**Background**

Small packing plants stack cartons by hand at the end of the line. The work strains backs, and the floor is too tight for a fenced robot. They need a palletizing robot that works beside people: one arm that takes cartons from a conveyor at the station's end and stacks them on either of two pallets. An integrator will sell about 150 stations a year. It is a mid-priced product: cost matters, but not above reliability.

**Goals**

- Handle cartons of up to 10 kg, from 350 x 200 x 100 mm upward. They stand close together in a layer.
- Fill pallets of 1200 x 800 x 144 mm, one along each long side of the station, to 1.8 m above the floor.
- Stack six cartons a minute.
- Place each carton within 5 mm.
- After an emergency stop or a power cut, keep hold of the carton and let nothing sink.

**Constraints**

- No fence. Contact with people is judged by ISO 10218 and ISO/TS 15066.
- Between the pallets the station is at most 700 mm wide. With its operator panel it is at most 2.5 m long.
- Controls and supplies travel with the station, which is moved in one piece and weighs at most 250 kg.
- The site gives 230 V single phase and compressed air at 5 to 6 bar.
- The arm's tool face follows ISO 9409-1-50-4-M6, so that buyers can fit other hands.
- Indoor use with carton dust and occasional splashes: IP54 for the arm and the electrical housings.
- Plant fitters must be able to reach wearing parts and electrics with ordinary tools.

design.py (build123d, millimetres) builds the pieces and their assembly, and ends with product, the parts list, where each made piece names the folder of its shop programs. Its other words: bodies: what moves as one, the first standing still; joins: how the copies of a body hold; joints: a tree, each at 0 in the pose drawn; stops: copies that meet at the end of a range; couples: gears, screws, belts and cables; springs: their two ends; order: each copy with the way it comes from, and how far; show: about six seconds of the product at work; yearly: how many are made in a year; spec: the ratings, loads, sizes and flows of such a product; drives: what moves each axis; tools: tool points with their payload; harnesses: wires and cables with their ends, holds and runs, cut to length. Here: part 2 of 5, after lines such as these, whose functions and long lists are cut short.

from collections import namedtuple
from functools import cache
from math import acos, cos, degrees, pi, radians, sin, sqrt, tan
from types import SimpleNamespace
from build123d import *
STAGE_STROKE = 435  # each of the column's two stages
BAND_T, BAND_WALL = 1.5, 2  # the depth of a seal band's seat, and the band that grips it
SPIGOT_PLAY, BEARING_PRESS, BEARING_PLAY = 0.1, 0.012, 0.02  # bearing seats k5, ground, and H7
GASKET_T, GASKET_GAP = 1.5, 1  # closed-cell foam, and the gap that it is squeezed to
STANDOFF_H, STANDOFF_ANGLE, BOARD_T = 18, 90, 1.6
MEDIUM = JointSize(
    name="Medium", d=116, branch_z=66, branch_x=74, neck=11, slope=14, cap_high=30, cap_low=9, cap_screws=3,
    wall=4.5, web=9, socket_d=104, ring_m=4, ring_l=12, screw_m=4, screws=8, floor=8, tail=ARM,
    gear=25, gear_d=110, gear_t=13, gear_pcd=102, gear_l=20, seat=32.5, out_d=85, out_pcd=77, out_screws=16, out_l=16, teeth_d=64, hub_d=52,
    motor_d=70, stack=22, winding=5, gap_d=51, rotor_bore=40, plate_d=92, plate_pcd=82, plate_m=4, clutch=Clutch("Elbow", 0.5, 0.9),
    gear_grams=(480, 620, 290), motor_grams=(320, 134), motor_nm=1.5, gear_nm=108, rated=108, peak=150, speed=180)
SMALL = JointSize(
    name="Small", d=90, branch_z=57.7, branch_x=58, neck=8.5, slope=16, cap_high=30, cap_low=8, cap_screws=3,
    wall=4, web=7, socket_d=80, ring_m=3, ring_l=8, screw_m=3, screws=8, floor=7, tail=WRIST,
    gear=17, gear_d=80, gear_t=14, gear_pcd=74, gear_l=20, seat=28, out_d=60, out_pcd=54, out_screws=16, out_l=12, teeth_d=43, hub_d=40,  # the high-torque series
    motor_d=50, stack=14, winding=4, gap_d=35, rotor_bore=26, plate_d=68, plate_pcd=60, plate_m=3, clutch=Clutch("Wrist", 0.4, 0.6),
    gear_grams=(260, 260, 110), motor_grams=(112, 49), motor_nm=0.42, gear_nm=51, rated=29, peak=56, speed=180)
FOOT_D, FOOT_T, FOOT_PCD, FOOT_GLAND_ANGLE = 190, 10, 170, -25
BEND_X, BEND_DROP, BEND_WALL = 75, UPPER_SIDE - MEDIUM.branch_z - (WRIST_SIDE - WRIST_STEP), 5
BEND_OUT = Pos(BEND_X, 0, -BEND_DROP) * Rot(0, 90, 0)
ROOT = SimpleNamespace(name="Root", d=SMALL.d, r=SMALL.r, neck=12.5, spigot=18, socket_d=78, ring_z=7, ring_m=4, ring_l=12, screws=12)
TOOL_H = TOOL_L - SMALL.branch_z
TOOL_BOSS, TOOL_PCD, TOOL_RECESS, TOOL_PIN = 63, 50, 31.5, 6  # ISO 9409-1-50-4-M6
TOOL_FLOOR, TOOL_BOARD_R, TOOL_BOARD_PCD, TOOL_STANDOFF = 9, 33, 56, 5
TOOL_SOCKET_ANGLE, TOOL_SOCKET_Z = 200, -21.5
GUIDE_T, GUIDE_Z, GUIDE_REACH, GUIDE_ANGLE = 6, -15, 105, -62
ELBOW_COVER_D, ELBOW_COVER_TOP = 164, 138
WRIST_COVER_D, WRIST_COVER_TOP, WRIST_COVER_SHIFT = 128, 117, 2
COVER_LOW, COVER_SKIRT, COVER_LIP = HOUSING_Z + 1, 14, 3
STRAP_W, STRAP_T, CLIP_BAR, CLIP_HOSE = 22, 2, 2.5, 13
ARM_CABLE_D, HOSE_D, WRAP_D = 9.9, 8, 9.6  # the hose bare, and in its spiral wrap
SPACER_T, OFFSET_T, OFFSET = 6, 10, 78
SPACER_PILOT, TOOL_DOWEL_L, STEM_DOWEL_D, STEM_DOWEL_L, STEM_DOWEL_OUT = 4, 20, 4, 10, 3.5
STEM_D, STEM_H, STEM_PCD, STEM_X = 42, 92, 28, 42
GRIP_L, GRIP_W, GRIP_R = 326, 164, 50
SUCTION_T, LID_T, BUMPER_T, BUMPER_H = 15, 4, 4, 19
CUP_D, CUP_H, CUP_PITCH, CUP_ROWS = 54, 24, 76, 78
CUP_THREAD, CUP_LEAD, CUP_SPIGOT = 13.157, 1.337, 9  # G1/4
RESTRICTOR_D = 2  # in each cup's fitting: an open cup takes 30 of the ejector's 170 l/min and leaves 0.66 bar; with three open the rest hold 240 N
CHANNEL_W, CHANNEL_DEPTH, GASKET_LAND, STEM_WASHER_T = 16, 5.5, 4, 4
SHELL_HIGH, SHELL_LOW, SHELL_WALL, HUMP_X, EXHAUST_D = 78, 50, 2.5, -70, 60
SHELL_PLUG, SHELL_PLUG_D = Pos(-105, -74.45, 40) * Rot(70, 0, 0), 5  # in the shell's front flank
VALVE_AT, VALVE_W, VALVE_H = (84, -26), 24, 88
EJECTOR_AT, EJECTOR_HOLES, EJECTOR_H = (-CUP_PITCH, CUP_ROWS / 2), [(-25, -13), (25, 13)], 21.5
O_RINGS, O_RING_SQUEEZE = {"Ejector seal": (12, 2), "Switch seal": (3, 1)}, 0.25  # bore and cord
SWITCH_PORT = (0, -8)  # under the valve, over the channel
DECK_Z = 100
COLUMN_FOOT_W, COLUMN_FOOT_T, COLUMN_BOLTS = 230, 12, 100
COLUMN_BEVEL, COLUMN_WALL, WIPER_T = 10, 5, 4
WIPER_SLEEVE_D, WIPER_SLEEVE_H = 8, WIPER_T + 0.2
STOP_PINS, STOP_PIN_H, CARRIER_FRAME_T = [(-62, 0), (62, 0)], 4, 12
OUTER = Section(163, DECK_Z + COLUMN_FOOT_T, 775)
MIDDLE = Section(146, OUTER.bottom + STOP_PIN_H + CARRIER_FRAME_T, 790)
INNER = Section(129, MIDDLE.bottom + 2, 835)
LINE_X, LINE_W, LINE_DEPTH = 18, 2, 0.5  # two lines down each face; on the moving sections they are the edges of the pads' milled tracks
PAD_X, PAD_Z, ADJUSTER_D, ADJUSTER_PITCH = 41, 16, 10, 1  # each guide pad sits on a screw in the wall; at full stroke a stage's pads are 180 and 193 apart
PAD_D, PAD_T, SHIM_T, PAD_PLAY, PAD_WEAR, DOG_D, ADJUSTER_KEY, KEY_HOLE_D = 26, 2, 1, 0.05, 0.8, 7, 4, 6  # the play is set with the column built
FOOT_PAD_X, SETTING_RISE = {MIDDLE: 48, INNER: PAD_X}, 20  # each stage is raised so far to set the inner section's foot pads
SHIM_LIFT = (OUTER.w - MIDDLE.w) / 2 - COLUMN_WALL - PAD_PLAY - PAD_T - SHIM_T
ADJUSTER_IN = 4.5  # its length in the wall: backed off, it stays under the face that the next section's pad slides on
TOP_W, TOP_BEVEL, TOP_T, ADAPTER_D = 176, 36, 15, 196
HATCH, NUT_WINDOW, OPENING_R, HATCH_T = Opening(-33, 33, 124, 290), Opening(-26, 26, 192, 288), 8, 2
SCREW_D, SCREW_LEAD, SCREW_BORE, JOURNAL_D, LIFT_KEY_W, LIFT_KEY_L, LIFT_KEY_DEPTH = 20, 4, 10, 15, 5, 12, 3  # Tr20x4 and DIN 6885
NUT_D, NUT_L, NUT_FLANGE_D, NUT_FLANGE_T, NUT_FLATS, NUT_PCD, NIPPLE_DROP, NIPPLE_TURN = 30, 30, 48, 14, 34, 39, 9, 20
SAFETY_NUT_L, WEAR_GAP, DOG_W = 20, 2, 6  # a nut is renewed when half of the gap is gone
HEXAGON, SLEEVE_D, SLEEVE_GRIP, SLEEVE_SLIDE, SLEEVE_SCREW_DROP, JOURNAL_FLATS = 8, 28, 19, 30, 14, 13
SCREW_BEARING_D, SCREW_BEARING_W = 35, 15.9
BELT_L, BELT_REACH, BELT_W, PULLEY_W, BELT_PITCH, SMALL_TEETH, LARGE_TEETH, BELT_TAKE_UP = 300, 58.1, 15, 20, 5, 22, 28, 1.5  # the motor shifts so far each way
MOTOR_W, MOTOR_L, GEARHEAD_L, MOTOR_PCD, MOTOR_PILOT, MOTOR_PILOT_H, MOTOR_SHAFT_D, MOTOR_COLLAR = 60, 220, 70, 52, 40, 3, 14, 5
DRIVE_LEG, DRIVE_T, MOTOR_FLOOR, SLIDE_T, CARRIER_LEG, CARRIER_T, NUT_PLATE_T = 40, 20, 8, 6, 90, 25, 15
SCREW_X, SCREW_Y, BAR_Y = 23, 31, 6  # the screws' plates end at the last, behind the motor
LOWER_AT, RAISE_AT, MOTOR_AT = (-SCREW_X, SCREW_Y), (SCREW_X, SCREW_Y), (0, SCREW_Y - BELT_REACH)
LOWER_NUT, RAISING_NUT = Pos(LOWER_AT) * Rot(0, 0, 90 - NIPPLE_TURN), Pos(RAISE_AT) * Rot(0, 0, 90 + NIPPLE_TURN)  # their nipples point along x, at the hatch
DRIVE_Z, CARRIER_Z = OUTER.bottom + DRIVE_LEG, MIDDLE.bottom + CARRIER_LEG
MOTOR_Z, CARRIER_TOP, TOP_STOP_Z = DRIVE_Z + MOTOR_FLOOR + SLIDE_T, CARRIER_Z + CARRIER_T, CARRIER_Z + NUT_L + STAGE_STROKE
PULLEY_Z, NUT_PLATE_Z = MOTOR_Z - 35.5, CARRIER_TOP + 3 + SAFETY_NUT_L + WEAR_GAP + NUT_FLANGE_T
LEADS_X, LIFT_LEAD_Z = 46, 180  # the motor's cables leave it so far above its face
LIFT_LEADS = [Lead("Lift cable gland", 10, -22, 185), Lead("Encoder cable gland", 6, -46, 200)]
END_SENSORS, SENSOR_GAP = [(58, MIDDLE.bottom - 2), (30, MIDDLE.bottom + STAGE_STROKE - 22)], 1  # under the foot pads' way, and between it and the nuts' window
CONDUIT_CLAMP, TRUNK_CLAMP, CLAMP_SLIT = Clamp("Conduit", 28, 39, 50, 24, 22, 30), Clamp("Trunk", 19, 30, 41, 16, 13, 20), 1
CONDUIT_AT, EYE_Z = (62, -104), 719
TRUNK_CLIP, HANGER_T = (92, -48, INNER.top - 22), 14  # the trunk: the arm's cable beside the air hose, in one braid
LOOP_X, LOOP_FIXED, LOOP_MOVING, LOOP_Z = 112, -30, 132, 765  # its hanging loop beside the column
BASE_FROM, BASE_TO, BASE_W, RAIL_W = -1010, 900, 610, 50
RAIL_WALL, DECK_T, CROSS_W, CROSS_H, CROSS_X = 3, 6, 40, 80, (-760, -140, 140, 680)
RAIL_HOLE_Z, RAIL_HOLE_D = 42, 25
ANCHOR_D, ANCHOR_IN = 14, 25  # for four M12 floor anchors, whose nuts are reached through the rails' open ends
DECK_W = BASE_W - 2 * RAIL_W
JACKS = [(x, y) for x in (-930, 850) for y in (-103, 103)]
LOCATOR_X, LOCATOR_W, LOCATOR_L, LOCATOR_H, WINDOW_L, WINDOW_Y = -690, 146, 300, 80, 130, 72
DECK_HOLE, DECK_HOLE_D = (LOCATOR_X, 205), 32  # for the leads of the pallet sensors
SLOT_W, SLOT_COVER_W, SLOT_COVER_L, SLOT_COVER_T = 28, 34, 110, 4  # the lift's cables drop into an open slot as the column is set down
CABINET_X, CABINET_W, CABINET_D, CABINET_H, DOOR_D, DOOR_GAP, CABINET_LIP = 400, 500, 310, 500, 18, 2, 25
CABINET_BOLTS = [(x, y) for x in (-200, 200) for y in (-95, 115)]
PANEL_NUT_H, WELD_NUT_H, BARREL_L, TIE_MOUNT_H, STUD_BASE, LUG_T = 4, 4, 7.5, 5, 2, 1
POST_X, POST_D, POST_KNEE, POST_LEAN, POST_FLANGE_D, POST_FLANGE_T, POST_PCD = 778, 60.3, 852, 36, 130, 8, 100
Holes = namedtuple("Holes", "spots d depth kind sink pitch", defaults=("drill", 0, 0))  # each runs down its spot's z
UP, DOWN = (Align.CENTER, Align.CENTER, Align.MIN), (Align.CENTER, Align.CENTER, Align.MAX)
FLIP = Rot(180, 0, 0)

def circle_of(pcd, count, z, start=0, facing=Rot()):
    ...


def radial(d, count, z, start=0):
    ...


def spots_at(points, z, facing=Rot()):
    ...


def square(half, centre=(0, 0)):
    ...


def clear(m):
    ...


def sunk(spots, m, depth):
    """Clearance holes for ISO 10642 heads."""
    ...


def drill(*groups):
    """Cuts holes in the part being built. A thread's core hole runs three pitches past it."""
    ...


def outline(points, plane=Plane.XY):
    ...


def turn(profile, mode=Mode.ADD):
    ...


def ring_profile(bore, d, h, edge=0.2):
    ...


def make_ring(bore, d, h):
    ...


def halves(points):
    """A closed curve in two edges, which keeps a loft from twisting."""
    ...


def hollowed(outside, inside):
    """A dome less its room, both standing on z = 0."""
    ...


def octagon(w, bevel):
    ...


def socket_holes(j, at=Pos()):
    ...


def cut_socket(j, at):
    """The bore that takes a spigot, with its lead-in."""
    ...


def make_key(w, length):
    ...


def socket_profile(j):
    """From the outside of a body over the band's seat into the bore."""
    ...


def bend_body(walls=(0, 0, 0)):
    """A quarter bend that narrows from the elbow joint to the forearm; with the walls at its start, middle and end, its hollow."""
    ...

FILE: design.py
def bend_room(stock=0):
    with BuildPart() as room:
        start, end = (j.r - j.socket_d / 2 + 2.5 for j in (MEDIUM, ROOT))
        add(bend_body((start, BEND_WALL, end)))
        for j, at in ((MEDIUM, Pos()), (ROOT, BEND_OUT)):
            with Locations(at * Pos(0, 0, -j.neck - 0.2)):
                Cylinder(j.socket_d / 2 - 2, j.neck + 1 + stock, align=UP)
    return room.part


BEND_HOLES = [socket_holes(MEDIUM), socket_holes(ROOT, BEND_OUT)]


def make_elbow_bend():
    with BuildPart() as bend:
        add(bend_body())
        for j, at in ((MEDIUM, Pos()), (ROOT, BEND_OUT)):
            with Locations(at):
                Cylinder(j.r - BAND_T, j.neck, align=DOWN)
            cut_socket(j, at)
        add(bend_room(), mode=Mode.SUBTRACT)
        drill(*BEND_HOLES)
    return bend.part


TOOL_FLANGE_PROFILE = [(0, 6 - TOOL_H), (TOOL_RECESS, 6 - TOOL_H), (TOOL_RECESS, -TOOL_H, 0.5), (TOOL_BOSS, -TOOL_H, 1), (TOOL_BOSS, 6.5 - TOOL_H), (SMALL.d, 6.5 - TOOL_H, 1),
                       *socket_profile(SMALL), (78, -SMALL.neck - 0.5), (78, TOOL_FLOOR - TOOL_H), (0, TOOL_FLOOR - TOOL_H)]
TOOL_SOCKET = radial(SMALL.d, 1, TOOL_SOCKET_Z + 1, TOOL_SOCKET_ANGLE)[0]
TOOL_FLANGE_HOLES = [Holes(circle_of(TOOL_PCD, 4, -TOOL_H, 45, FLIP), 6, TOOL_FLOOR + 0.2, "tap"), Holes(circle_of(TOOL_PCD, 1, -TOOL_H, 0, FLIP), TOOL_PIN, TOOL_FLOOR + 0.5, "ream"),
                     Holes(circle_of(TOOL_BOARD_PCD, 2, TOOL_FLOOR - TOOL_H, 90), 3, TOOL_FLOOR + 0.2, "tap"), Holes([TOOL_SOCKET], 8, 6.5, "tap", pitch=1), socket_holes(SMALL)]


def make_tool_flange():
    with BuildPart() as flange:
        turn(TOOL_FLANGE_PROFILE)
        drill(*TOOL_FLANGE_HOLES)
    return flange.part


TOOL_BOARD_HOLES = [Holes(circle_of(TOOL_BOARD_PCD, 2, BOARD_T, 90), 3.2, 2)]


def make_tool_board():
    with BuildPart() as board:
        Cylinder(TOOL_BOARD_R, BOARD_T, align=UP)
        drill(*TOOL_BOARD_HOLES)
    return board.part


# ================================================================ covers, straps and clips
def cover_outside(d, top, shift, flutes=()):
    """A barrel with bevelled ends; z = 0 is its widest line, where the mould parts."""
    r, high = d / 2, top - COVER_LOW - COVER_SKIRT
    with BuildPart() as barrel:
        with BuildSketch(Plane.XZ.shift_origin((-shift, 0, 0))) as half:
            Polygon((0, -COVER_SKIRT), (r - 5, -COVER_SKIRT), (r, 0), (r - 1.2, high - 0.2 * top), (r - 11, high), (0, high), align=None)
            fillet(half.vertices().filter_by(lambda v: v.X > 1 and abs(v.Y) > 1), 7)
        revolve(axis=Axis((-shift, 0, 0), (0, 0, 1)))
        for angle in flutes:
            with Locations(Rot(0, 0, angle) * Pos(r + 58.4, 0, 0)):
                Cone(60, 62, high, align=UP, mode=Mode.SUBTRACT)
    return barrel.part


def cover_room(j, top, mouth):
    """The bore that slides over a joint from its cap, and the slot for the branch."""
    with BuildPart() as room:
        with Locations((0, 0, -COVER_LOW - COVER_SKIRT)):
            Cylinder(j.r, top - COVER_LIP, align=UP)
            Cylinder(mouth / 2, top + 1, align=UP)
        with BuildSketch(Plane.YZ):
            with Locations((0, -COVER_LOW - COVER_SKIRT)):
                SlotCenterToCenter(2 * j.branch_z, j.d + 7, rotation=90)
        extrude(amount=j.d)
    return room.part


def elbow_cover_shapes():
    return cover_outside(ELBOW_COVER_D, ELBOW_COVER_TOP, 0, range(80, 281, 25)), cover_room(MEDIUM, ELBOW_COVER_TOP, 106)


def wrist_cover_shapes():
    return cover_outside(WRIST_COVER_D, WRIST_COVER_TOP, WRIST_COVER_SHIFT), cover_room(SMALL, WRIST_COVER_TOP, 88)


def make_cover(outside, room):
    """A soft pad of skinned foam."""
    with BuildPart() as cover:
        add(outside)
        add(room, mode=Mode.SUBTRACT)
    return cover.part


def make_hose_clip(d):
    """A saddle with a slot for the strap and an eye for the hose; x points away from the tube, z along it."""
    r = d / 2
    with BuildPart() as clip:
        with BuildSketch() as shape:
            Polygon((r - 3, -13), (r + 7, -13), (r + CLIP_HOSE + 7, -7), (r + CLIP_HOSE + 7, 7), (r + 7, 13), (r - 3, 13), align=None)
            fillet(shape.vertices().filter_by(lambda v: v.X > r), 4)
            Circle(r, mode=Mode.SUBTRACT)
            with Locations((r + CLIP_HOSE, 0)):
                Circle(WRAP_D / 2, mode=Mode.SUBTRACT)
        extrude(amount=20, both=True)
        add(make_strap(d, 0.6), mode=Mode.SUBTRACT)
    return clip.part


def make_strap(d, play=0):
    """Hook-and-loop webbing round the tube and over the clip's bar."""
    with BuildPart() as strap:
        with BuildSketch():
            for r, mode in ((d / 2 + STRAP_T + play, Mode.ADD), (d / 2, Mode.SUBTRACT)):
                corner = Vector(r + CLIP_BAR, 9)
                t = acos(corner.X / corner.length) + acos(r / corner.length)
                Circle(r, mode=mode)
                Polygon((r * cos(t), -r * sin(t)), (corner.X, -corner.Y), (corner.X, corner.Y), (r * cos(t), r * sin(t)), align=None, mode=mode)
        extrude(amount=STRAP_W / 2 + play, both=True)
    return strap.part


# ================================================================ gripper
SPACER_PROFILE = [(20, -SPACER_PILOT, 0.5), (TOOL_RECESS - 0.03, -SPACER_PILOT, 0.5), (TOOL_RECESS - 0.03, 0), (TOOL_BOSS, 0, 0.5), (TOOL_BOSS, SPACER_T, 0.5),
                  (TOOL_RECESS - 0.03, SPACER_T), (TOOL_RECESS - 0.03, SPACER_T + SPACER_PILOT, 0.5), (20, SPACER_T + SPACER_PILOT, 0.5)]
SPACER_HOLES = [Holes(circle_of(TOOL_PCD, 4, SPACER_T, 45), clear(6), SPACER_T + 0.5), Holes(circle_of(TOOL_PCD, 1, SPACER_T), TOOL_PIN, SPACER_T + 0.5, "ream")]


def make_tool_spacer():
    with BuildPart() as spacer:
        turn(SPACER_PROFILE)
        drill(*SPACER_HOLES)
    return spacer.part


OFFSET_HOLES = [Holes(circle_of(TOOL_PCD, 4, OFFSET_T, 45), clear(6), OFFSET_T + 0.5), sunk([Pos(-OFFSET, 0, 0) * s for s in circle_of(STEM_PCD, 4, OFFSET_T, 45)], 5, OFFSET_T + 0.5),
                Holes(circle_of(TOOL_PCD, 1, OFFSET_T), TOOL_PIN, OFFSET_T + 0.5, "ream"), Holes([Pos(-OFFSET, 0, 0) * s for s in circle_of(STEM_PCD, 2, OFFSET_T)], STEM_DOWEL_D, OFFSET_T + 0.5, "ream")]


def make_offset_plate():
    with BuildPart() as plate:
        with BuildSketch():
            with Locations((-OFFSET / 2, 0)):
                SlotCenterToCenter(OFFSET, 76)
        extrude(amount=OFFSET_T)
        drill(Holes([Pos(0, 0, OFFSET_T)], TOOL_RECESS, OFFSET_T + 0.5, sink=TOOL_RECESS + 1), *OFFSET_HOLES)  # ISO 9409-1-50-4-M6
    return plate.part


STEM_PROFILE = ring_profile(16, STEM_D, STEM_H, 1)
STEM_HOLES = [Holes(circle_of(STEM_PCD, 4, STEM_H, 45), 5, 13, "tap"), Holes(circle_of(STEM_PCD, 4, 0, 45, FLIP), 5, 13, "tap"),
              Holes(circle_of(STEM_PCD, 2, STEM_H) + circle_of(STEM_PCD, 2, 0, 0, FLIP), STEM_DOWEL_D, STEM_DOWEL_L - 1, "ream")]


def make_gripper_stem():
    with BuildPart() as stem:
        turn(STEM_PROFILE)
        drill(*STEM_HOLES)
        with Locations(*[spot * Pos(0, 0, -STEM_HOLES[2].depth) for spot in STEM_HOLES[2].spots]):
            Cone(0, STEM_DOWEL_D / 2, 0.3 * STEM_DOWEL_D, align=DOWN, mode=Mode.SUBTRACT)  # the drill's point
    return stem.part


CUPS = [((k - 1.5) * CUP_PITCH, y) for k in range(4) for y in (-CUP_ROWS / 2, CUP_ROWS / 2)]
LID_SCREWS = [(x, y) for x in (-105, -35, 35, 105) for y in (-60, 60)] + [(-95, 0), (-30, 0), (100, 8)]
SHELL_SCREWS = [(x, y) for x in (-148, 148) for y in (-25, 25)]
STEM_SCREWS = square(STEM_PCD / 2 / sqrt(2), (STEM_X, 0))
SUCTION_HOLES = [Holes(spots_at(CUPS, SUCTION_T - CHANNEL_DEPTH), CUP_THREAD, SUCTION_T - CHANNEL_DEPTH + 0.2, "tap", pitch=CUP_LEAD),
                 Holes(spots_at(LID_SCREWS, SUCTION_T), 4, SUCTION_T + 0.2, "tap"), Holes(spots_at(SHELL_SCREWS, SUCTION_T), clear(4), SUCTION_T + 0.5),
                 Holes(spots_at(STEM_SCREWS, SUCTION_T), clear(5), SUCTION_T + 0.5)]


def grip_outline(inset):
    with BuildSketch() as shape:
        RectangleRounded(GRIP_L - 2 * inset, GRIP_W - 2 * inset, GRIP_R - inset)
    return shape.sketch


def vacuum_channel(w):
    with BuildSketch() as channel:
        RectangleRounded(3 * CUP_PITCH + w, CUP_ROWS + w, w / 2)
        Rectangle(3 * CUP_PITCH - w, CUP_ROWS - w, mode=Mode.SUBTRACT)
    return channel.sketch


def make_suction_plate():
    with BuildPart() as plate:
        extrude(grip_outline(BUMPER_T), SUCTION_T)
        extrude(Pos(0, 0, SUCTION_T) * vacuum_channel(CHANNEL_W), -CHANNEL_DEPTH, mode=Mode.SUBTRACT)
        extrude(Pos(0, 0, SUCTION_T) * vacuum_channel(CHANNEL_W + 2 * GASKET_LAND), -GASKET_GAP, mode=Mode.SUBTRACT)
        drill(*SUCTION_HOLES)
    return plate.part


def make_stem_washer():
    """It spreads the pull of the stem's screws over the acetal"""
    with BuildPart() as washer:
        Cylinder(STEM_D / 2 + 3, STEM_WASHER_T, align=UP)
        drill(Holes(circle_of(STEM_PCD, 4, STEM_WASHER_T, 45), clear(5), STEM_WASHER_T + 0.5))
    return washer.part


def lid_outline():
    with BuildSketch() as shape:
        add(grip_outline(BUMPER_T))
        with Locations(*LID_SCREWS, *SHELL_SCREWS):
            Circle(clear(4) / 2, mode=Mode.SUBTRACT)
        with Locations(*STEM_SCREWS):
            Circle(clear(5) / 2, mode=Mode.SUBTRACT)
    return shape.sketch


SWITCH_AT = (VALVE_AT[0] + SWITCH_PORT[0], VALVE_AT[1] + SWITCH_PORT[1])


def make_channel_gasket():
    with BuildPart() as gasket:
        extrude(vacuum_channel(CHANNEL_W + 2 * GASKET_LAND - 0.6), GASKET_T)
        drill(Holes(spots_at([EJECTOR_AT], GASKET_T), 12, 2), Holes(spots_at([SWITCH_AT], GASKET_T), 5, 2))
    return gasket.part


EJECTOR_SCREWS = [(EJECTOR_AT[0] + x, EJECTOR_AT[1] + y) for x, y in EJECTOR_HOLES]
VALVE_SCREWS = [(VALVE_AT[0] + x, VALVE_AT[1] + 17) for x in (-7, 7)]
LID_HOLES = [Holes(spots_at([EJECTOR_AT], LID_T), 10, LID_T + 0.5), Holes(spots_at([SWITCH_AT], LID_T), 2, LID_T + 0.5),
             Holes(spots_at(EJECTOR_SCREWS + VALVE_SCREWS, LID_T), 3, LID_T + 0.2, "tap"), Holes([Pos(STEM_X, 0) * s for s in circle_of(STEM_PCD, 2, LID_T)], STEM_DOWEL_D, LID_T + 0.5, "ream")]


def make_channel_lid():
    with BuildPart() as lid:
        extrude(lid_outline(), LID_T)
        drill(*LID_HOLES)
    return lid.part


def make_bumper():
    with BuildPart() as bumper:
        extrude(Pos(0, 0, -2) * grip_outline(-1), BUMPER_H + 2)
        fillet(bumper.edges().group_by(Axis.Z)[0], 3)
        extrude(grip_outline(BUMPER_T - 0.3), BUMPER_H, mode=Mode.SUBTRACT)
        with BuildSketch():
            RectangleRounded(2 * SHELL_SCREWS[-1][0] - 10, GRIP_W - 20, 30)
        extrude(amount=-2, mode=Mode.SUBTRACT)
        drill(Holes(spots_at(SHELL_SCREWS, 0), clear(4), 3))
    return bumper.part


def shell_body(wall):
    """A dome with a hump over the ejector; with a wall, the room inside it."""
    def height(x):
        s = min(max((40 - x) / 90, 0), 1)
        return SHELL_LOW + (SHELL_HIGH - SHELL_LOW) * s * s * (3 - 2 * s) - wall

    def rim(inset):
        a, b, r = GRIP_L / 2 - GRIP_R, GRIP_W / 2 - GRIP_R, GRIP_R - inset
        quarter = [(a + r, 0), (a + r, b / 2), *[(a + r * cos(k * pi / 8), b + r * sin(k * pi / 8)) for k in range(5)], *[(a * k / 5, b + r) for k in (4, 3, 2, 1, 0)]]
        half = quarter + [(-x, y) for x, y in quarter[-2:0:-1]]
        return half + [(-x, -y) for x, y in half]

    def lifted(p):
        beyond = Vector(abs(p.X) - GRIP_L / 2 + GRIP_R, abs(p.Y) - GRIP_W / 2 + GRIP_R)
        out = min(Vector(max(beyond.X, 0), max(beyond.Y, 0)).length / (GRIP_R - wall), 1)
        return Vector(p.X, p.Y, height(p.X) * round(1 - out**2.4, 9) ** 0.6)

    pairs = [(Vector(x, y), Vector(x / GRIP_L, y / GRIP_W).normalized() * 20 + Vector(HUMP_X, 0)) for x, y in rim(wall)]
    wires = [halves([lifted(edge + (crown - edge) * (k / 18) ** 1.7) for edge, crown in pairs]) for k in range(19)]
    return Solid.make_loft(wires)


def shell_bosses():
    with BuildPart() as bosses:
        with Locations(*SHELL_SCREWS):
            Cone(4, 4.7, SHELL_HIGH, align=UP)
            Cone(2.52, 1.82, SHELL_HIGH, align=UP, mode=Mode.SUBTRACT)  # for a brass insert
        add(shell_body(SHELL_WALL / 2), mode=Mode.INTERSECT)
    return bosses.part


def shell_openings():
    with BuildPart() as openings:
        with BuildSketch():
            with Locations((STEM_X, 0)):
                Circle(STEM_D / 2 + 1.2)
            with Locations((HUMP_X, 0)):
                Circle(15.8)
            with Locations(VALVE_AT):
                RectangleRounded(VALVE_W + 2, VALVE_W + 2, 2.5)
        extrude(amount=SHELL_HIGH + 5, taper=0.6)
    return openings.part


SHELL_PLUG_HOLE = Holes([SHELL_PLUG], SHELL_PLUG_D, SHELL_WALL + 1)


def make_gripper_shell():
    with BuildPart() as shell:
        add(hollowed(shell_body(0), shell_body(SHELL_WALL)))
        add(shell_bosses())
        add(shell_openings(), mode=Mode.SUBTRACT)
        drill(SHELL_PLUG_HOLE)
    return shell.part


def make_shell_plug():
    d, grip = SHELL_PLUG_D, SHELL_WALL + 0.2
    with BuildPart() as plug:
        turn([(0, -grip - 2), (d - 1, -grip - 2), (d + 0.8, -grip), (d, -grip), (d, 0), (d + 5, 0), (d + 5, 1.5, 1), (0, 1.5)])
    return plug.part


def make_exhaust_cap():
    """A low dome under a deflector disc; the ejector's air leaves between them."""
    with BuildPart() as cap:
        turn([(24, -5), (29.7, -5, 0.6), (29.7, 0), (38, 0), (40, 0.6), (EXHAUST_D, 0.6), (EXHAUST_D, 2), (EXHAUST_D - 12, 6), (30, 9), (30, 12),
              (EXHAUST_D + 8, 15), (EXHAUST_D + 8, 17, 0.6), (0, 18), (0, 14), (24, 14)])
        with Locations(*circle_of(27, 4, 10.5)):
            Box(8, 10, 2.4, mode=Mode.SUBTRACT)
    return cap.part


def guide_outline():
    with BuildSketch() as shape:
        Circle(SMALL.r + 8)
        with Locations((GUIDE_REACH / 2, 0)):
            SlotCenterToCenter(GUIDE_REACH, 24)
        fillet(shape.vertices().filter_by(lambda v: 20 < v.X < 60 and abs(v.Y) > 1), 15)
        Circle(SMALL.r + 0.15, mode=Mode.SUBTRACT)
        with Locations((GUIDE_REACH - 8.5, 0), (GUIDE_REACH + 0.5, 0)):
            SlotOverall(10, 5, rotation=90, mode=Mode.SUBTRACT)  # for the hose's tie
    return shape.sketch


GUIDE_HOLES = Holes([s for a in (-120, 120) for s in radial(SMALL.d + 16, 1, GUIDE_T / 2, a)], 4, 8.5, "tap")


def make_hose_guide():
    with BuildPart() as guide:
        extrude(guide_outline(), GUIDE_T)
        drill(GUIDE_HOLES)
    return guide.part


def make_suction_cup():
    with BuildPart() as cup:
        turn([(6, CUP_SPIGOT - 2), (RESTRICTOR_D, CUP_SPIGOT - 2), (RESTRICTOR_D, CUP_SPIGOT), (CUP_THREAD, CUP_SPIGOT, 0.6), (CUP_THREAD, 0), (24, 0), (24, -4),
              (CUP_D - 2, -9), (CUP_D - 2, -11), (34, -16), (CUP_D, 1 - CUP_H), (CUP_D, -CUP_H), (CUP_D - 3, -CUP_H), (28, -16), (CUP_D - 8, -10), (6, -5)])
    return cup.part


def make_ejector():
    with BuildPart() as ejector:
        Box(70, 34, EJECTOR_H, align=UP)
        chamfer(ejector.edges().filter_by(Axis.Z), 3)
        with Locations((6, -9, EJECTOR_H)):
            Cylinder(7, 22, align=UP)  # silencer
        add(o_ring_groove(*O_RINGS["Ejector seal"]), mode=Mode.SUBTRACT)
        drill(Holes([FLIP], 9, 14), Holes([Pos(35, 0, 12) * Rot(0, 90, 0)], 4, 36), Holes([Pos(6, -9, EJECTOR_H + 22)], 6, 34), Holes([Pos(6, 0, 12) * Rot(-90, 0, 0)], 5, 9),
              Holes(spots_at(EJECTOR_HOLES, EJECTOR_H), clear(3), EJECTOR_H + 1))
    return ejector.part


def o_ring_groove(bore, cord):
    """Vacuum draws the ring against its inner wall."""
    return make_ring(bore, bore + 2.7 * cord, (1 - O_RING_SQUEEZE) * cord)


def make_o_ring(bore, cord):
    with BuildPart() as ring:
        Torus((bore + cord) / 2, cord / 2)
    return ring.part


def make_valve_body():
    with BuildPart() as valve:
        Box(VALVE_W, VALVE_W, VALVE_H - 20, align=UP)
        fillet(valve.edges().filter_by(Axis.Z), 2)
        with Locations((0, 15)):
            Box(VALVE_W - 3, 12, 5, align=UP)
        drill(Holes(spots_at([(x - VALVE_AT[0], y - VALVE_AT[1]) for x, y in VALVE_SCREWS], 5), clear(3), 6), Holes(spots_at([SWITCH_PORT], 0, FLIP), 1.5, 8))
        add(Pos(SWITCH_PORT) * o_ring_groove(*O_RINGS["Switch seal"]), mode=Mode.SUBTRACT)
    return valve.part


def make_valve_coil():
    with BuildPart() as coil:
        Box(VALVE_W, VALVE_W, 20, align=UP)
        fillet(coil.edges().filter_by(Axis.Z), 3)
    return coil.part


# ================================================================ column
def ports(s):
    """The screw ports in a section's corners"""
    return square(s.w / 2 - 8.5)


def section_bore(s):
    return octagon(s.w - 2 * COLUMN_WALL, COLUMN_BEVEL + 4)


def section_outline(s, stock=0):
    """With stock, as a moving section is extruded before its tracks are milled."""
    a, b = s.w / 2, s.w / 2 - COLUMN_BEVEL
    half = [(a, LINE_X - LINE_W / 2)] * (s is OUTER) + [(a - LINE_DEPTH, LINE_X), (a + stock, LINE_X + LINE_W / 2 * (1 + stock / LINE_DEPTH)), (a + stock, b - stock)]
    face = [(x, -y) for x, y in half[::-1]] + half
    return [(c * x - n * y, n * x + c * y) for c, n in ((1, 0), (0, 1), (-1, 0), (0, -1)) for x, y in face]


# Eight pads in a section's top run on milled tracks, and eight at its foot in the bore as extruded, so two share each wall's load. The upper ones are set
# with the column raised, where the load is greatest; lower down the walls spring with the bore's twist
def foot_pad_spots(s, w, rise=0):
    """Where the foot pads' axes leave a square of this width: two each at the front, right, rear and left."""
    return [Rot(0, 0, 90 * k) * Pos(side * FOOT_PAD_X[s], -w / 2, s.bottom + PAD_Z + rise) * Rot(90, 0, 0) for k in range(4) for side in (-1, 1)]


def pad_spots(s):
    """On the wall behind each of a section's guide pads; z points at the pad's track."""
    top = [Rot(0, 0, 90 * k) * Pos(x, COLUMN_WALL - s.w / 2, s.top - PAD_Z) * Rot(-90, 0, 0) for k in range(4) for x in (-PAD_X, PAD_X)]
    return top * (s is not INNER) + (foot_pad_spots(s, s.w) if s in FOOT_PAD_X else [])


def rear_spot(x, z):
    return Pos(x, OUTER.w / 2, z) * Rot(-90, 0, 0)


EYE_SCREWS = [Pos(CONDUIT_AT[0] - 6, -OUTER.w / 2, EYE_Z - drop) * Rot(90, 0, 0) for drop in (26, 56)]


HATCH_SCREWS = [(x, z) for x in (HATCH.left + OPENING_R, HATCH.right - OPENING_R) for z in (HATCH.low - 6, HATCH.high + 6)]


def opening_outline(o, sides=0, ends=0):
    """Its x is the column's, and its y the height."""
    with BuildSketch() as shape:
        with Locations(((o.left + o.right) / 2, (o.low + o.high) / 2)):
            RectangleRounded(o.right - o.left + 2 * sides, o.high - o.low + 2 * ends, OPENING_R)
    return shape.sketch


def rear_opening(s):
    return opening_outline(HATCH if s is OUTER else NUT_WINDOW)


def nut_plate_screws(w, z):
    """Through the inner section's sides and rear into the edges of the nut plate"""
    return [Pos(side * w / 2, y, z) * Rot(0, 90 * side, 0) for side in (-1, 1) for y in (14, 38)] + [Pos(x, w / 2, z) * Rot(-90, 0, 0) for x in (-40, 40)]


def section_holes(s):
    """The side and rear pads at a section's foot are set through key holes in the sections round it"""
    keyed = {OUTER: foot_pad_spots(MIDDLE, s.w)[2:] + foot_pad_spots(INNER, s.w, 2 * SETTING_RISE)[2:], MIDDLE: foot_pad_spots(INNER, s.w, SETTING_RISE)[2:]}
    holes = [Holes(spots_at(ports(s), s.top) + spots_at(ports(s), s.bottom, FLIP) * (s is not INNER), 6, 20, "tap"),
             Holes([p * Pos(0, 0, -COLUMN_WALL) * FLIP if p.position.Z > HATCH.high else p for p in pad_spots(s)], ADJUSTER_D, COLUMN_WALL + 0.2, "tap", pitch=ADJUSTER_PITCH)]
    if s is OUTER:
        holes += [Holes([rear_spot(*at) for at in END_SENSORS], 8, COLUMN_WALL + 0.2, "tap", pitch=1), Holes(EYE_SCREWS, 5, COLUMN_WALL + 0.2, "tap"),
                  Holes([rear_spot(*at) for at in HATCH_SCREWS], 4, COLUMN_WALL + 0.2, "tap")]
    return [*holes, Holes(keyed[s], KEY_HOLE_D, COLUMN_WALL + 0.5) if s in keyed else sunk(nut_plate_screws(s.w, NUT_PLATE_Z + NUT_PLATE_T / 2), 5, COLUMN_WALL + 0.5)]


def make_section(s):
    with BuildPart() as tube:
        with BuildSketch(Plane.XY.offset(s.bottom)):
            Polygon(*section_outline(s))
            Polygon(*section_bore(s), mode=Mode.SUBTRACT)
            with Locations(*ports(s)):
                Circle(2.5, mode=Mode.SUBTRACT)
        extrude(amount=s.top - s.bottom)
        extrude(Plane.XZ.offset(-s.w / 2) * rear_opening(s), COLUMN_WALL, mode=Mode.SUBTRACT)
        drill(*section_holes(s))
    return tube.part


def make_hatch_cover():
    with BuildPart() as cover:
        extrude(opening_outline(HATCH, 5, 11.5), HATCH_T)
        drill(Holes(spots_at(HATCH_SCREWS, HATCH_T), clear(4), HATCH_T + 0.5))
    return cover.part

def make_guide_pad():
    return make_ring(DOG_D + 0.2, PAD_D, PAD_T)


def make_pad_shim():
    """Hard steel, which spreads the adjuster's push over the pad"""
    return make_ring(DOG_D + 0.2, PAD_D, SHIM_T)


DOG_TIP = SHIM_LIFT + SHIM_T + PAD_T - PAD_WEAR
ADJUSTER_PROFILE = [(ADJUSTER_KEY, -ADJUSTER_IN), (ADJUSTER_D, -ADJUSTER_IN), (ADJUSTER_D, SHIM_LIFT, 0.5), (DOG_D, SHIM_LIFT), (DOG_D, DOG_TIP, 0.3), (ADJUSTER_KEY, DOG_TIP)]


def make_pad_adjuster():
    """Its dog carries shim and pad; the key's hexagon runs right through, so it turns from either end."""
    with BuildPart() as screw:
        turn(ADJUSTER_PROFILE)
        hex_socket(ADJUSTER_KEY + 0.1, DOG_TIP, DOG_TIP + ADJUSTER_IN)
    return screw.part


def make_wiper(s, inside):
    with BuildPart() as wiper:
        with BuildSketch():
            Polygon(*octagon(s.w + 1, COLUMN_BEVEL - 1))
            Polygon(*octagon(inside.w + 0.8, COLUMN_BEVEL), mode=Mode.SUBTRACT)
            with Locations(*ports(s)):
                Circle(WIPER_SLEEVE_D / 2 + 0.1, mode=Mode.SUBTRACT)
        extrude(amount=WIPER_T)
    return wiper.part


def make_wiper_sleeve():
    """It takes the screw's clamping force off the acetal"""
    return make_ring(6.2, WIPER_SLEEVE_D, WIPER_SLEEVE_H)


COLUMN_SCREWS = square(COLUMN_BOLTS) + [(x, 0.4 * y) for x, y in square(COLUMN_BOLTS)]
DRIVE_LEGS, CARRIER_LEGS = [(51, 17), (-51, 17), (-26, -51), (26, -51)], [(52, 0), (-52, 0), (-48, -40)]
COLUMN_FOOT_HOLES = [sunk(spots_at(ports(OUTER), 0, FLIP), 6, COLUMN_FOOT_T + 0.5), sunk(spots_at(DRIVE_LEGS, 0, FLIP), 6, COLUMN_FOOT_T + 0.5),
                     Holes(spots_at(COLUMN_SCREWS, 0, FLIP), clear(6), COLUMN_FOOT_T + 0.5), Holes(spots_at(STOP_PINS, 0, FLIP), 8, COLUMN_FOOT_T + 0.5, "ream"),
                     Holes(spots_at([(LEADS_X, lead.down) for lead in LIFT_LEADS], 0, FLIP), 16, COLUMN_FOOT_T + 0.2, "tap", pitch=1.5)]


def make_column_foot():
    with BuildPart() as plate:
        with BuildSketch():
            RectangleRounded(COLUMN_FOOT_W, COLUMN_FOOT_W, 12)
        extrude(amount=COLUMN_FOOT_T)
        drill(*COLUMN_FOOT_HOLES)
    return plate.part


def rounded(points, r=7):
    with BuildSketch() as shape:
        Polygon(*points, align=None)
        fillet(shape.vertices(), r)
    return shape.sketch


def bearing_seat(at, d, w, z):
    return Holes(spots_at([at], z), d + BEARING_PLAY, w, sink=d + 1)


def both_sides(right):
    """An outline from its right half, front to rear."""
    return right + [(-x, y) for x, y in right[::-1]]


def take_up_slot(at, w):
    with BuildSketch() as slot:
        with Locations(at):
            SlotCenterToCenter(2 * BELT_TAKE_UP, w, rotation=90)
    return slot.sketch


DRIVE_REAR, SLIDE_REAR, SLIDE_SCREWS, HUB_ROOM, SHOULDER_BORE, JACK_THREAD = 54, 3.5, [(-36, -4), (36, -4)], 29, SCREW_BEARING_D - 6, 14
DRIVE_OUTLINE = both_sides([(33, -58), (33, -34), (43, -10), (43, 9), (58, 9), (58, 26), (40, DRIVE_REAR)])
JACK = Pos(0, DRIVE_REAR, MOTOR_FLOOR + SLIDE_T / 2) * Rot(-90, 0, 0)  # a set screw between the bearings pushes the motor's slide, and so tensions the belt
JACK_WAY = DRIVE_REAR - BAR_Y - JACK_THREAD
DRIVE_HOLES = [Holes([Pos(x, y, DRIVE_T if y > BAR_Y else MOTOR_FLOOR) for x, y in DRIVE_LEGS], 6, DRIVE_T + 0.2, "tap"), Holes(spots_at(SLIDE_SCREWS, MOTOR_FLOOR), 5, MOTOR_FLOOR + 0.2, "tap"),
               Holes([JACK], clear(5), JACK_WAY), Holes([JACK * Pos(0, 0, -JACK_WAY)], 5, JACK_THREAD + 0.2, "tap")]


def make_drive_plate():
    with BuildPart() as plate:
        extrude(rounded(DRIVE_OUTLINE), DRIVE_T)
        with Locations((0, BAR_Y, MOTOR_FLOOR)):
            Box(INNER.w, INNER.w, DRIVE_T, align=(Align.CENTER, Align.MAX, Align.MIN), mode=Mode.SUBTRACT)
        extrude(take_up_slot(MOTOR_AT, HUB_ROOM), MOTOR_FLOOR, mode=Mode.SUBTRACT)
        for at in (LOWER_AT, RAISE_AT):
            drill(bearing_seat(at, SCREW_BEARING_D, SCREW_BEARING_W, DRIVE_T), Holes(spots_at([at], DRIVE_T), SHOULDER_BORE, DRIVE_T + 0.5))
        drill(*DRIVE_HOLES)
    return plate.part


SLIDE_HOLES = sunk(spots_at(square(MOTOR_PCD / 2 / sqrt(2), MOTOR_AT), 0, FLIP), 5, SLIDE_T + 0.5)
PILOT_SEAT = Holes(spots_at([MOTOR_AT], SLIDE_T), MOTOR_PILOT + 0.1, MOTOR_PILOT_H + 0.2)


def make_motor_slide():
    """It carries the motor, and two screws clamp it to the drive plate from above"""
    with BuildPart() as slide:
        extrude(rounded(both_sides([(26, -57), (43, -10), (43, SLIDE_REAR)]), 4), SLIDE_T)
        for at in SLIDE_SCREWS:
            extrude(take_up_slot(at, clear(5)), SLIDE_T, mode=Mode.SUBTRACT)
        drill(PILOT_SEAT, Holes(PILOT_SEAT.spots, HUB_ROOM, SLIDE_T + 0.5), SLIDE_HOLES)
    return slide.part


CARRIER_WINDOW = [(-36, -34), (-36, -59.5), (46, -59.5), (55, -51), (55, -14), (44.5, -6),
                  *both_sides([(44.5, 7.5), (59.5, 7.5), (59.5, 27), (42, 56)]), (-44.5, -11)]  # drive plate, motor and leads pass through
CARRIER_FRAME_HOLES = [Holes(spots_at(ports(MIDDLE), 0, FLIP), clear(6), CARRIER_FRAME_T + 0.5), Holes(spots_at(CARRIER_LEGS, 0, FLIP), clear(6), CARRIER_FRAME_T + 0.5)]


def make_carrier_frame():
    """It reaches under the inner section, from the carrier's legs to the middle section"""
    with BuildPart() as frame:
        extrude(outline(octagon(MIDDLE.w, COLUMN_BEVEL)), CARRIER_FRAME_T)
        extrude(rounded(CARRIER_WINDOW), CARRIER_FRAME_T, mode=Mode.SUBTRACT)
        drill(*CARRIER_FRAME_HOLES)
    return frame.part


def nut_screws(z, nut=Pos()):
    return [nut * spot for start in (-60, 60) for spot in circle_of(NUT_PCD, 2, z, start)]


CARRIER_OUTLINE = [(-58, -47), (-34, -47), (-34, BAR_Y), (34, BAR_Y), (34, -9), (58, -9), *both_sides([(58, 44), (44, 58)])]
CARRIER_BORES = [(LOWER_AT, NUT_D + 0.1), (RAISE_AT, SHOULDER_BORE)]
CARRIER_HOLES = [Holes(nut_screws(CARRIER_T, LOWER_NUT), clear(4), CARRIER_T + 0.5), Holes(spots_at(CARRIER_LEGS, 0, FLIP), 6, 10, "tap")]


def make_carrier_plate():
    with BuildPart() as plate:
        extrude(rounded(CARRIER_OUTLINE), CARRIER_T)
        drill(bearing_seat(RAISE_AT, SCREW_BEARING_D, SCREW_BEARING_W, CARRIER_T), *[Holes(spots_at([at], CARRIER_T), d, CARRIER_T + 0.5) for at, d in CARRIER_BORES], *CARRIER_HOLES)
    return plate.part


NUT_PLATE_W = INNER.w - 2 * COLUMN_WALL - 0.1
NUT_PLATE_BORES = [(LOWER_AT, SCREW_D + 10), (RAISE_AT, NUT_D + 0.1)]  # the first passes over the washer on the lower screw's free end
NUT_PLATE_HOLES = [Holes(nut_screws(NUT_PLATE_T, RAISING_NUT), clear(4), NUT_PLATE_T + 0.5), Holes(nut_plate_screws(NUT_PLATE_W, NUT_PLATE_T / 2), 5, 8.5, "tap")]


def make_nut_plate():
    with BuildPart() as plate:
        extrude(outline(octagon(NUT_PLATE_W, COLUMN_BEVEL + 5)), NUT_PLATE_T)
        split(bisect_by=Plane.XZ.offset(-BAR_Y), keep=Keep.BOTTOM)
        drill(*[Holes(spots_at([at], NUT_PLATE_T), d, NUT_PLATE_T + 0.5) for at, d in NUT_PLATE_BORES], *NUT_PLATE_HOLES)
    return plate.part


def keyway_top(bore):
    return bore / 2 + LIFT_KEY_W - LIFT_KEY_DEPTH + 0.3


def cut_keyway(bore, length):
    add(Box(keyway_top(bore), LIFT_KEY_W, length, align=(Align.MIN, Align.CENTER, Align.MIN), mode=Mode.PRIVATE), mode=Mode.SUBTRACT)


HANGER_SCREWS = [(77, -20), (77, 40)]
TOP_HOLES = [sunk(spots_at(ports(INNER), TOP_T), 6, TOP_T + 0.5), Holes(circle_of(96, 4, TOP_T), 8, TOP_T + 0.2, "tap"), Holes(spots_at(HANGER_SCREWS, TOP_T), 5, TOP_T + 0.2, "tap")]


def make_top_plate():
    with BuildPart() as plate:
        extrude(outline(octagon(TOP_W, TOP_BEVEL)), TOP_T)
        drill(*TOP_HOLES)
    return plate.part


ARM_EARTH = Pos(32, 32) * Rot(0, 0, 225)  # the arm cable's earth core ends under a screw inside the foot, on a masked spot
ADAPTER_HOLES = [sunk(TOP_HOLES[1].spots, 8, TOP_T + 0.5), Holes(circle_of(FOOT_PCD, 4, TOP_T, 45), 8, TOP_T + 0.2, "tap"), Holes(circle_of(FOOT_PCD, 2, TOP_T, 90), 8, TOP_T + 0.5, "ream"),
                 Holes([Pos(0, 0, TOP_T) * ARM_EARTH], 4, TOP_T + 0.2, "tap")]


def make_arm_adapter():
    with BuildPart() as plate:
        Cylinder(ADAPTER_D / 2, TOP_T, align=UP)
        drill(*ADAPTER_HOLES)
    return plate.part


# A clamp's z runs along its cable, and its x toward its cap.
CONDUIT_EYE, FIXED_EYE = Pos(*CONDUIT_AT, EYE_Z) * Rot(0, 0, -90), Pos(LOOP_X, LOOP_FIXED, EYE_Z) * FLIP
MOVING_EYE, FRONT_EYE = Pos(LOOP_X, LOOP_MOVING, LOOP_Z), Pos(TRUNK_CLIP) * Rot(90, 0, 0)


def clamp_screws(c, at, x):
    return [at * Pos(x, y, 0) * Rot(0, 90, 0) for y in (-c.span / 2, c.span / 2)]


def clamp_seat(c, at):
    """The cable's bed, and the holes for two inserts."""
    return Holes([at * Pos(0, 0, 13)], c.bore, 26), Holes(clamp_screws(c, at, -CLAMP_SLIT / 2), 4.96, 10)


def make_clamp_cap(c):
    with BuildPart() as cap:
        with Locations((c.cap, 0)):
            Box(c.cap - CLAMP_SLIT / 2, c.w, c.length, align=(Align.MAX, Align.CENTER, Align.CENTER))
        fillet(cap.edges().filter_by(Axis.Z).group_by(Axis.X)[-1], 1.5)
        drill(Holes([side * Pos(0, 0, c.length / 2) for side in (Rot(), FLIP)], c.bore, c.length, sink=c.bore + 2), Holes(clamp_screws(c, Pos(), c.cap), clear(4), c.cap))
    return cap.part


def make_cable_hanger():
    """Under the top plate: a clamp for the trunk in front, and an arm behind the column from which its loop hangs."""
    (x, y, z), c, slit = TRUNK_CLIP, TRUNK_CLAMP, CLAMP_SLIT / 2
    with BuildPart() as hanger:
        with BuildSketch():
            Polygon((68, y - 12), (86, y - 12), (86, 50), (LOOP_X - 12, 80), (LOOP_X - 12, LOOP_MOVING + 12), (LOOP_X - 24, LOOP_MOVING + 12), (68, 60), align=None)
        extrude(amount=HANGER_T, dir=(0, 0, -1))
        with Locations((x - slit, y)):
            Box(14, 24, INNER.top - z + c.w / 2, align=(Align.MAX, Align.CENTER, Align.MAX))
        with Locations((LOOP_X - 18, LOOP_MOVING)):
            Box(12, 24, INNER.top - LOOP_Z, align=DOWN)
        with Locations((LOOP_X - slit, LOOP_MOVING, LOOP_Z - INNER.top)):
            Box(24 - slit, c.w, c.length, align=(Align.MAX, Align.CENTER, Align.CENTER))
        for eye in (FRONT_EYE, MOVING_EYE):
            drill(*clamp_seat(c, Pos(0, 0, -INNER.top) * eye))
        drill(Holes(spots_at(HANGER_SCREWS, 0), clear(5), HANGER_T + 1))
    return hanger.part


def make_conduit_bracket():
    """It clamps the conduit's end, and behind the column's corner the fixed end of the loop."""
    c, seat, half = CONDUIT_CLAMP, LOOP_X - CLAMP_SLIT / 2, TRUNK_CLAMP.w / 2
    with BuildPart() as bracket:
        with Locations((CONDUIT_AT[0] - 4, -OUTER.w / 2, EYE_Z + c.length / 2)):
            Box(40, 7, 80, align=(Align.CENTER, Align.MAX, Align.MAX))
        with Locations((CONDUIT_AT[0], -OUTER.w / 2, EYE_Z)):
            Box(c.w, -OUTER.w / 2 - CONDUIT_AT[1] - CLAMP_SLIT / 2, c.length, align=(Align.CENTER, Align.MAX, Align.CENTER))
        with BuildSketch(Plane.XY.offset(EYE_Z)):
            Polygon((78, -90), (86, -90), (94, -70), (94, LOOP_FIXED - half), (seat, LOOP_FIXED - half), (seat, LOOP_FIXED + half), (82, LOOP_FIXED + half), (82, -72), (78, -77), align=None)
        extrude(amount=c.length / 2, both=True)
        drill(*clamp_seat(c, CONDUIT_EYE), *clamp_seat(TRUNK_CLAMP, FIXED_EYE), sunk([s * Pos(0, 0, 7) for s in EYE_SCREWS], 5, 8))
    return bracket.part


def make_tie_mount(seat_r=0):
    with BuildPart() as mount:
        if seat_r:
            Box(20, 20, 1, align=DOWN)
            with Locations((0, 0, -seat_r)):
                Cylinder(seat_r, 30, rotation=(0, 90, 0), mode=Mode.SUBTRACT)
        Box(20, 20, 1.5, align=UP)
        Box(8, 8, TIE_MOUNT_H, align=UP)
        with Locations((0, 0, 1.5)):
            Box(5, 9, 2, align=UP, mode=Mode.SUBTRACT)
    return mount.part


# ---------------------------------------------------------------- bought parts of the lift
MOTOR_THREADS = Holes(circle_of(MOTOR_PCD, 4, 0, 45, FLIP), 5, 9, "tap")
SHAFT_END = 0.5  # a shaft ends so far inside the hub that its end screw clamps
END_THREAD = Holes([Pos(0, 0, SHAFT_END) * FLIP], 6, 12, "tap")


def make_lift_motor():
    with BuildPart() as motor:
        turn([(0, -MOTOR_PILOT_H), (MOTOR_PILOT, -MOTOR_PILOT_H, 0.5), (MOTOR_PILOT, 0), (MOTOR_W, 0), (MOTOR_W, GEARHEAD_L, 1), (0, GEARHEAD_L)])
        extrude(outline(octagon(MOTOR_W, 5), Plane.XY.offset(GEARHEAD_L)), MOTOR_L - GEARHEAD_L)
        with Locations((MOTOR_W / 2 + 10, -6, LIFT_LEAD_Z)):
            Box(24, 34, MOTOR_L - LIFT_LEAD_Z - 5, align=UP)  # its two cables leave this box downward
        drill(Holes([Pos(0, 0, -MOTOR_PILOT_H) * FLIP], MOTOR_SHAFT_D + 3.1, 43.1), MOTOR_THREADS)
    return motor.part


def lift_key_spot(d, z):
    return Pos(d / 2 - LIFT_KEY_DEPTH, 0, z) * Rot(0, 90, 0)


def cut_key_seat(spot):
    add(spot * make_key(LIFT_KEY_W, LIFT_KEY_L), mode=Mode.SUBTRACT)


# The two shafts and the lower screw start at their pulleys, the raising screw and its sleeve under their bearing.
MOTOR_KEY, LOWER_KEY = lift_key_spot(MOTOR_SHAFT_D, PULLEY_W / 2 + 4), lift_key_spot(JOURNAL_D, PULLEY_W / 2 + 4)
MOTOR_HUB, LOWER_HUB = MOTOR_Z - MOTOR_COLLAR - PULLEY_Z, DRIVE_Z + DRIVE_T - SCREW_BEARING_W - PULLEY_Z


def make_lift_motor_shaft():
    d, top = MOTOR_SHAFT_D - BEARING_PLAY, MOTOR_Z - PULLEY_Z + 40
    with BuildPart() as shaft:
        turn([(0, SHAFT_END), (d, SHAFT_END, 0.5), (d, MOTOR_HUB), (MOTOR_SHAFT_D + 3, MOTOR_HUB), (MOTOR_SHAFT_D + 3, top), (0, top)])
        cut_key_seat(MOTOR_KEY)
        drill(END_THREAD)
    return shaft.part


def pulley_d(teeth):
    return teeth * BELT_PITCH / pi - 1.14  # HTD 5M


def make_pulley(teeth, bore, length, flanged):
    d = pulley_d(teeth)
    rim = [(d + 6, 0), (d + 6, 1.5), (d, 1.5), (d, PULLEY_W - 1.5), (d + 6, PULLEY_W - 1.5), (d + 6, PULLEY_W)] if flanged else [(d, 0, 0.5), (d, PULLEY_W, 0.5)]
    with BuildPart() as pulley:
        turn([(bore, 0), *rim, (bore + 12, PULLEY_W), (bore + 12, length - 1), (bore + 6, length - 1), (bore + 6, length), (bore, length, 0.3)])
        cut_keyway(bore, length)
    return pulley.part


def make_belt():
    """Round the motor's pulley, the hexagon shaft's and the lower screw's."""
    wheels = [(Vector(at), pulley_d(teeth) / 2) for at, teeth in ((MOTOR_AT, SMALL_TEETH), (RAISE_AT, LARGE_TEETH), (LOWER_AT, LARGE_TEETH))]
    outward = [(b - a).normalized().rotate(Axis.Z, -degrees(acos((r - s) / (b - a).length))) for (a, r), (b, s) in zip(wheels, wheels[1:] + wheels[:1])]
    with BuildPart() as belt:
        for back, mode in ((1.8, Mode.ADD), (0, Mode.SUBTRACT)):
            with BuildSketch():
                with BuildLine():
                    wraps = [ThreePointArc(*[at + out.normalized() * (r + back) for out in (outward[k - 1], outward[k - 1] + outward[k], outward[k])]) for k, (at, r) in enumerate(wheels)]
                    for k, wrap in enumerate(wraps):
                        Line(wraps[k - 1] @ 1, wrap @ 0)
                make_face()
            extrude(amount=BELT_W, mode=mode)
    return belt.part


STOP_THREAD = Holes([Pos(0, 0, TOP_STOP_Z - PULLEY_Z)], 8, 17, "tap")
DRIVEN_SHOULDER = LOWER_HUB + SCREW_BEARING_W
DRIVEN_END = [(0, SHAFT_END), (JOURNAL_D - BEARING_PLAY, SHAFT_END, 0.5), (JOURNAL_D - BEARING_PLAY, DRIVEN_SHOULDER), (SCREW_D, DRIVEN_SHOULDER)]


def make_lower_screw():
    """A washer on its top ends the nut's stroke."""
    with BuildPart() as screw:
        turn([*DRIVEN_END, (SCREW_D, TOP_STOP_Z - PULLEY_Z, 1), (0, TOP_STOP_Z - PULLEY_Z)])
        cut_key_seat(LOWER_KEY)
        drill(END_THREAD, STOP_THREAD)
    return screw.part


def make_hexagon_shaft():
    """It fills the sliding sleeve at full stroke."""
    with BuildPart() as shaft:
        turn([*DRIVEN_END, (SCREW_D, DRIVEN_SHOULDER + 3, 1), (0, DRIVEN_SHOULDER + 3)])
        with BuildSketch(Plane.XY.offset(DRIVEN_SHOULDER)):
            RegularPolygon(HEXAGON / 2, 6, major_radius=False)
        extrude(amount=CARRIER_TOP - SCREW_BEARING_W - SLEEVE_GRIP + STAGE_STROKE - DRIVE_Z - DRIVE_T)
        cut_key_seat(LOWER_KEY)
        drill(END_THREAD)
    return shaft.part


SLEEVE_THREADS = Holes(radial(SLEEVE_D, 1, -SLEEVE_SCREW_DROP) + radial(SLEEVE_D, 1, -SLEEVE_SCREW_DROP, 90), 5, (SLEEVE_D - JOURNAL_FLATS) / 2)


def make_sliding_sleeve():
    bore, low = HEXAGON - 1, -SLEEVE_GRIP - SLEEVE_SLIDE
    with BuildPart() as sleeve:
        turn([(bore, low, 2), (SLEEVE_D, low, 1), (SLEEVE_D, -3), (SCREW_D, -1), (SCREW_D, 0), (JOURNAL_D, 0, 0.3), (JOURNAL_D, -SLEEVE_GRIP), (bore, -SLEEVE_GRIP)])
        hex_socket(HEXAGON + 0.1, -SLEEVE_GRIP, SLEEVE_SLIDE)
        drill(SLEEVE_THREADS)
    return sleeve.part


def make_raising_screw():
    d, low, top = JOURNAL_D - BEARING_PLAY, SHAFT_END - SLEEVE_GRIP, SCREW_BEARING_W + NUT_PLATE_Z - CARRIER_TOP + NUT_L + STAGE_STROKE + 3
    with BuildPart() as screw:
        turn([(SCREW_BORE, low, 0.5), (d, low, 0.5), (d, SCREW_BEARING_W), (SCREW_D, SCREW_BEARING_W), (SCREW_D, top, 2), (SCREW_BORE, top)])
        with Locations(*[spot * Pos(0, 0, -SLEEVE_THREADS.depth) for spot in SLEEVE_THREADS.spots]):
            Box(5.5, JOURNAL_D, 2, align=UP, mode=Mode.SUBTRACT)  # flats for the sleeve's set screws
    return screw.part


NUT_THREADS, NIPPLE_THREAD = Holes(nut_screws(0), 4, NUT_FLANGE_T), Holes(radial(NUT_FLATS, 1, -NIPPLE_DROP), 6, 7.5)


def make_lift_nut():
    with BuildPart() as nut:
        turn([(SCREW_D + 0.1, -NUT_FLANGE_T), (NUT_FLANGE_D, -NUT_FLANGE_T, 0.5), (NUT_FLANGE_D, 0), (NUT_D, 0), (NUT_D, NUT_L, 0.5), (SCREW_D + 0.1, NUT_L)])
        Box(NUT_FLATS, 2 * NUT_FLANGE_D, 4 * NUT_L, mode=Mode.INTERSECT)
        with Locations((0, 0, -NUT_FLANGE_T)):
            Box(DOG_W, NUT_D + 1, 2 * WEAR_GAP, align=UP, mode=Mode.SUBTRACT)
        drill(NUT_THREADS, NIPPLE_THREAD)
    return nut.part


def make_safety_nut():
    """Its dogs take it along unloaded under the working nut, which lands on it if its thread wears through."""
    with BuildPart() as nut:
        Cylinder(NUT_D / 2, 2 * WEAR_GAP, align=UP)
        Box(DOG_W, 2 * NUT_D, NUT_L, mode=Mode.INTERSECT)
        Cylinder(NUT_D / 2, SAFETY_NUT_L, align=DOWN)
        Hole(SCREW_D / 2 + 0.05)
    return nut.part


def make_grease_nipple():
    with BuildPart() as nipple:
        turn([(0, 3), (2.5, 3), (2.5, -5.5), (6, -5.5, 0.6), (6, 3), (4.9, 4.4), (4.9, 5.8), (6.5, 6.8), (6.5, 7.9), (3.2, 10.5), (0, 10.5)])  # DIN 71412 A
        with BuildSketch():
            RegularPolygon(3.5, 6, major_radius=False, rotation=30)
            Circle(2, mode=Mode.SUBTRACT)
        extrude(amount=3)
    return nipple.part


def make_threaded_fitting(reach, length):
    """An M8 sensor or socket with its hexagon."""
    with BuildPart() as sensor:
        turn([(0, -reach), (8, -reach), (8, length, 1), (0, length)])
        with BuildSketch():
            RegularPolygon(5, 6, major_radius=False, rotation=30)
        extrude(amount=4)
    return sensor.part


# ================================================================ base, cabinets and panel
RAIL_HOLES = Holes([Pos(x, -RAIL_W / 2, RAIL_HOLE_Z - DECK_Z / 2) * Rot(90, 0, 0) for x in (90, LOCATOR_X - BASE_FROM, BASE_TO - BASE_FROM - 90)], RAIL_HOLE_D, RAIL_W + 0.5)  # for lifting bars and a sensor's lead
ANCHOR_HOLES = Holes(spots_at([(ANCHOR_IN, 0), (BASE_TO - BASE_FROM - ANCHOR_IN, 0)], -DECK_Z / 2, FLIP), ANCHOR_D, RAIL_WALL + 0.5)


def make_rail(w, h, length, holes=()):
    with BuildPart() as rail:
        with BuildSketch(Plane.YZ):
            RectangleRounded(w, h, RAIL_WALL + 2)
            RectangleRounded(w - 2 * RAIL_WALL, h - 2 * RAIL_WALL, 2, mode=Mode.SUBTRACT)
        extrude(amount=length)
        drill(*holes)
    return rail.part


def make_side_rail():
    return make_rail(RAIL_W, DECK_Z, BASE_TO - BASE_FROM, [RAIL_HOLES, ANCHOR_HOLES])


def make_cross_rail():
    return make_rail(CROSS_W, CROSS_H, DECK_W)


def deck_outline():
    with BuildSketch() as shape:
        with Locations(((BASE_FROM + BASE_TO) / 2, 0)):
            Rectangle(BASE_TO - BASE_FROM, DECK_W)
        with Locations(*JACKS):
            Circle(20.2, mode=Mode.SUBTRACT)
        with Locations(DECK_HOLE):
            Circle(DECK_HOLE_D / 2, mode=Mode.SUBTRACT)
        longer = LIFT_LEADS[1]
        SlotCenterPoint((LEADS_X, (longer.down + longer.up) / 2), (LEADS_X, longer.up), SLOT_W, mode=Mode.SUBTRACT)
    return shape.sketch


SLOT_COVER_Y = (COLUMN_FOOT_W + SLOT_COVER_L) / 2 + 0.5
SLOT_COVER_SCREWS = [(SLOT_COVER_W - 9, SLOT_COVER_Y + side * (SLOT_COVER_L / 2 - 10)) for side in (-1, 1)]


def make_slot_cover():
    """One of two halves, which shut the deck's slot behind the column and keep the cables off its edges"""
    with BuildPart() as half:
        with BuildSketch():
            with Locations((SLOT_COVER_W / 2, SLOT_COVER_Y)):
                RectangleRounded(SLOT_COVER_W - 0.4, SLOT_COVER_L, 2)
            for lead in LIFT_LEADS:
                with Locations((0, lead.up)):
                    Circle(lead.d / 2 + 1, mode=Mode.SUBTRACT)
            with Locations(*SLOT_COVER_SCREWS):
                Circle(clear(5) / 2, mode=Mode.SUBTRACT)
        extrude(amount=SLOT_COVER_T)
    return half.part


POST_SCREWS = square(POST_PCD / 2 / sqrt(2), (POST_X, 0))
DECK_HOLES = [Holes(spots_at(COLUMN_SCREWS + POST_SCREWS + [(side * CABINET_X + x, y) for side in (-1, 1) for x, y in CABINET_BOLTS], DECK_T), 6, DECK_T + 0.2, "tap"),
              Holes(spots_at([(LEADS_X + x, y) for x, y in both_sides(SLOT_COVER_SCREWS)], DECK_T), 5, DECK_T + 0.2, "tap")]


def make_deck():
    with BuildPart() as deck:
        extrude(deck_outline(), DECK_T)
        drill(*DECK_HOLES)
    return deck.part
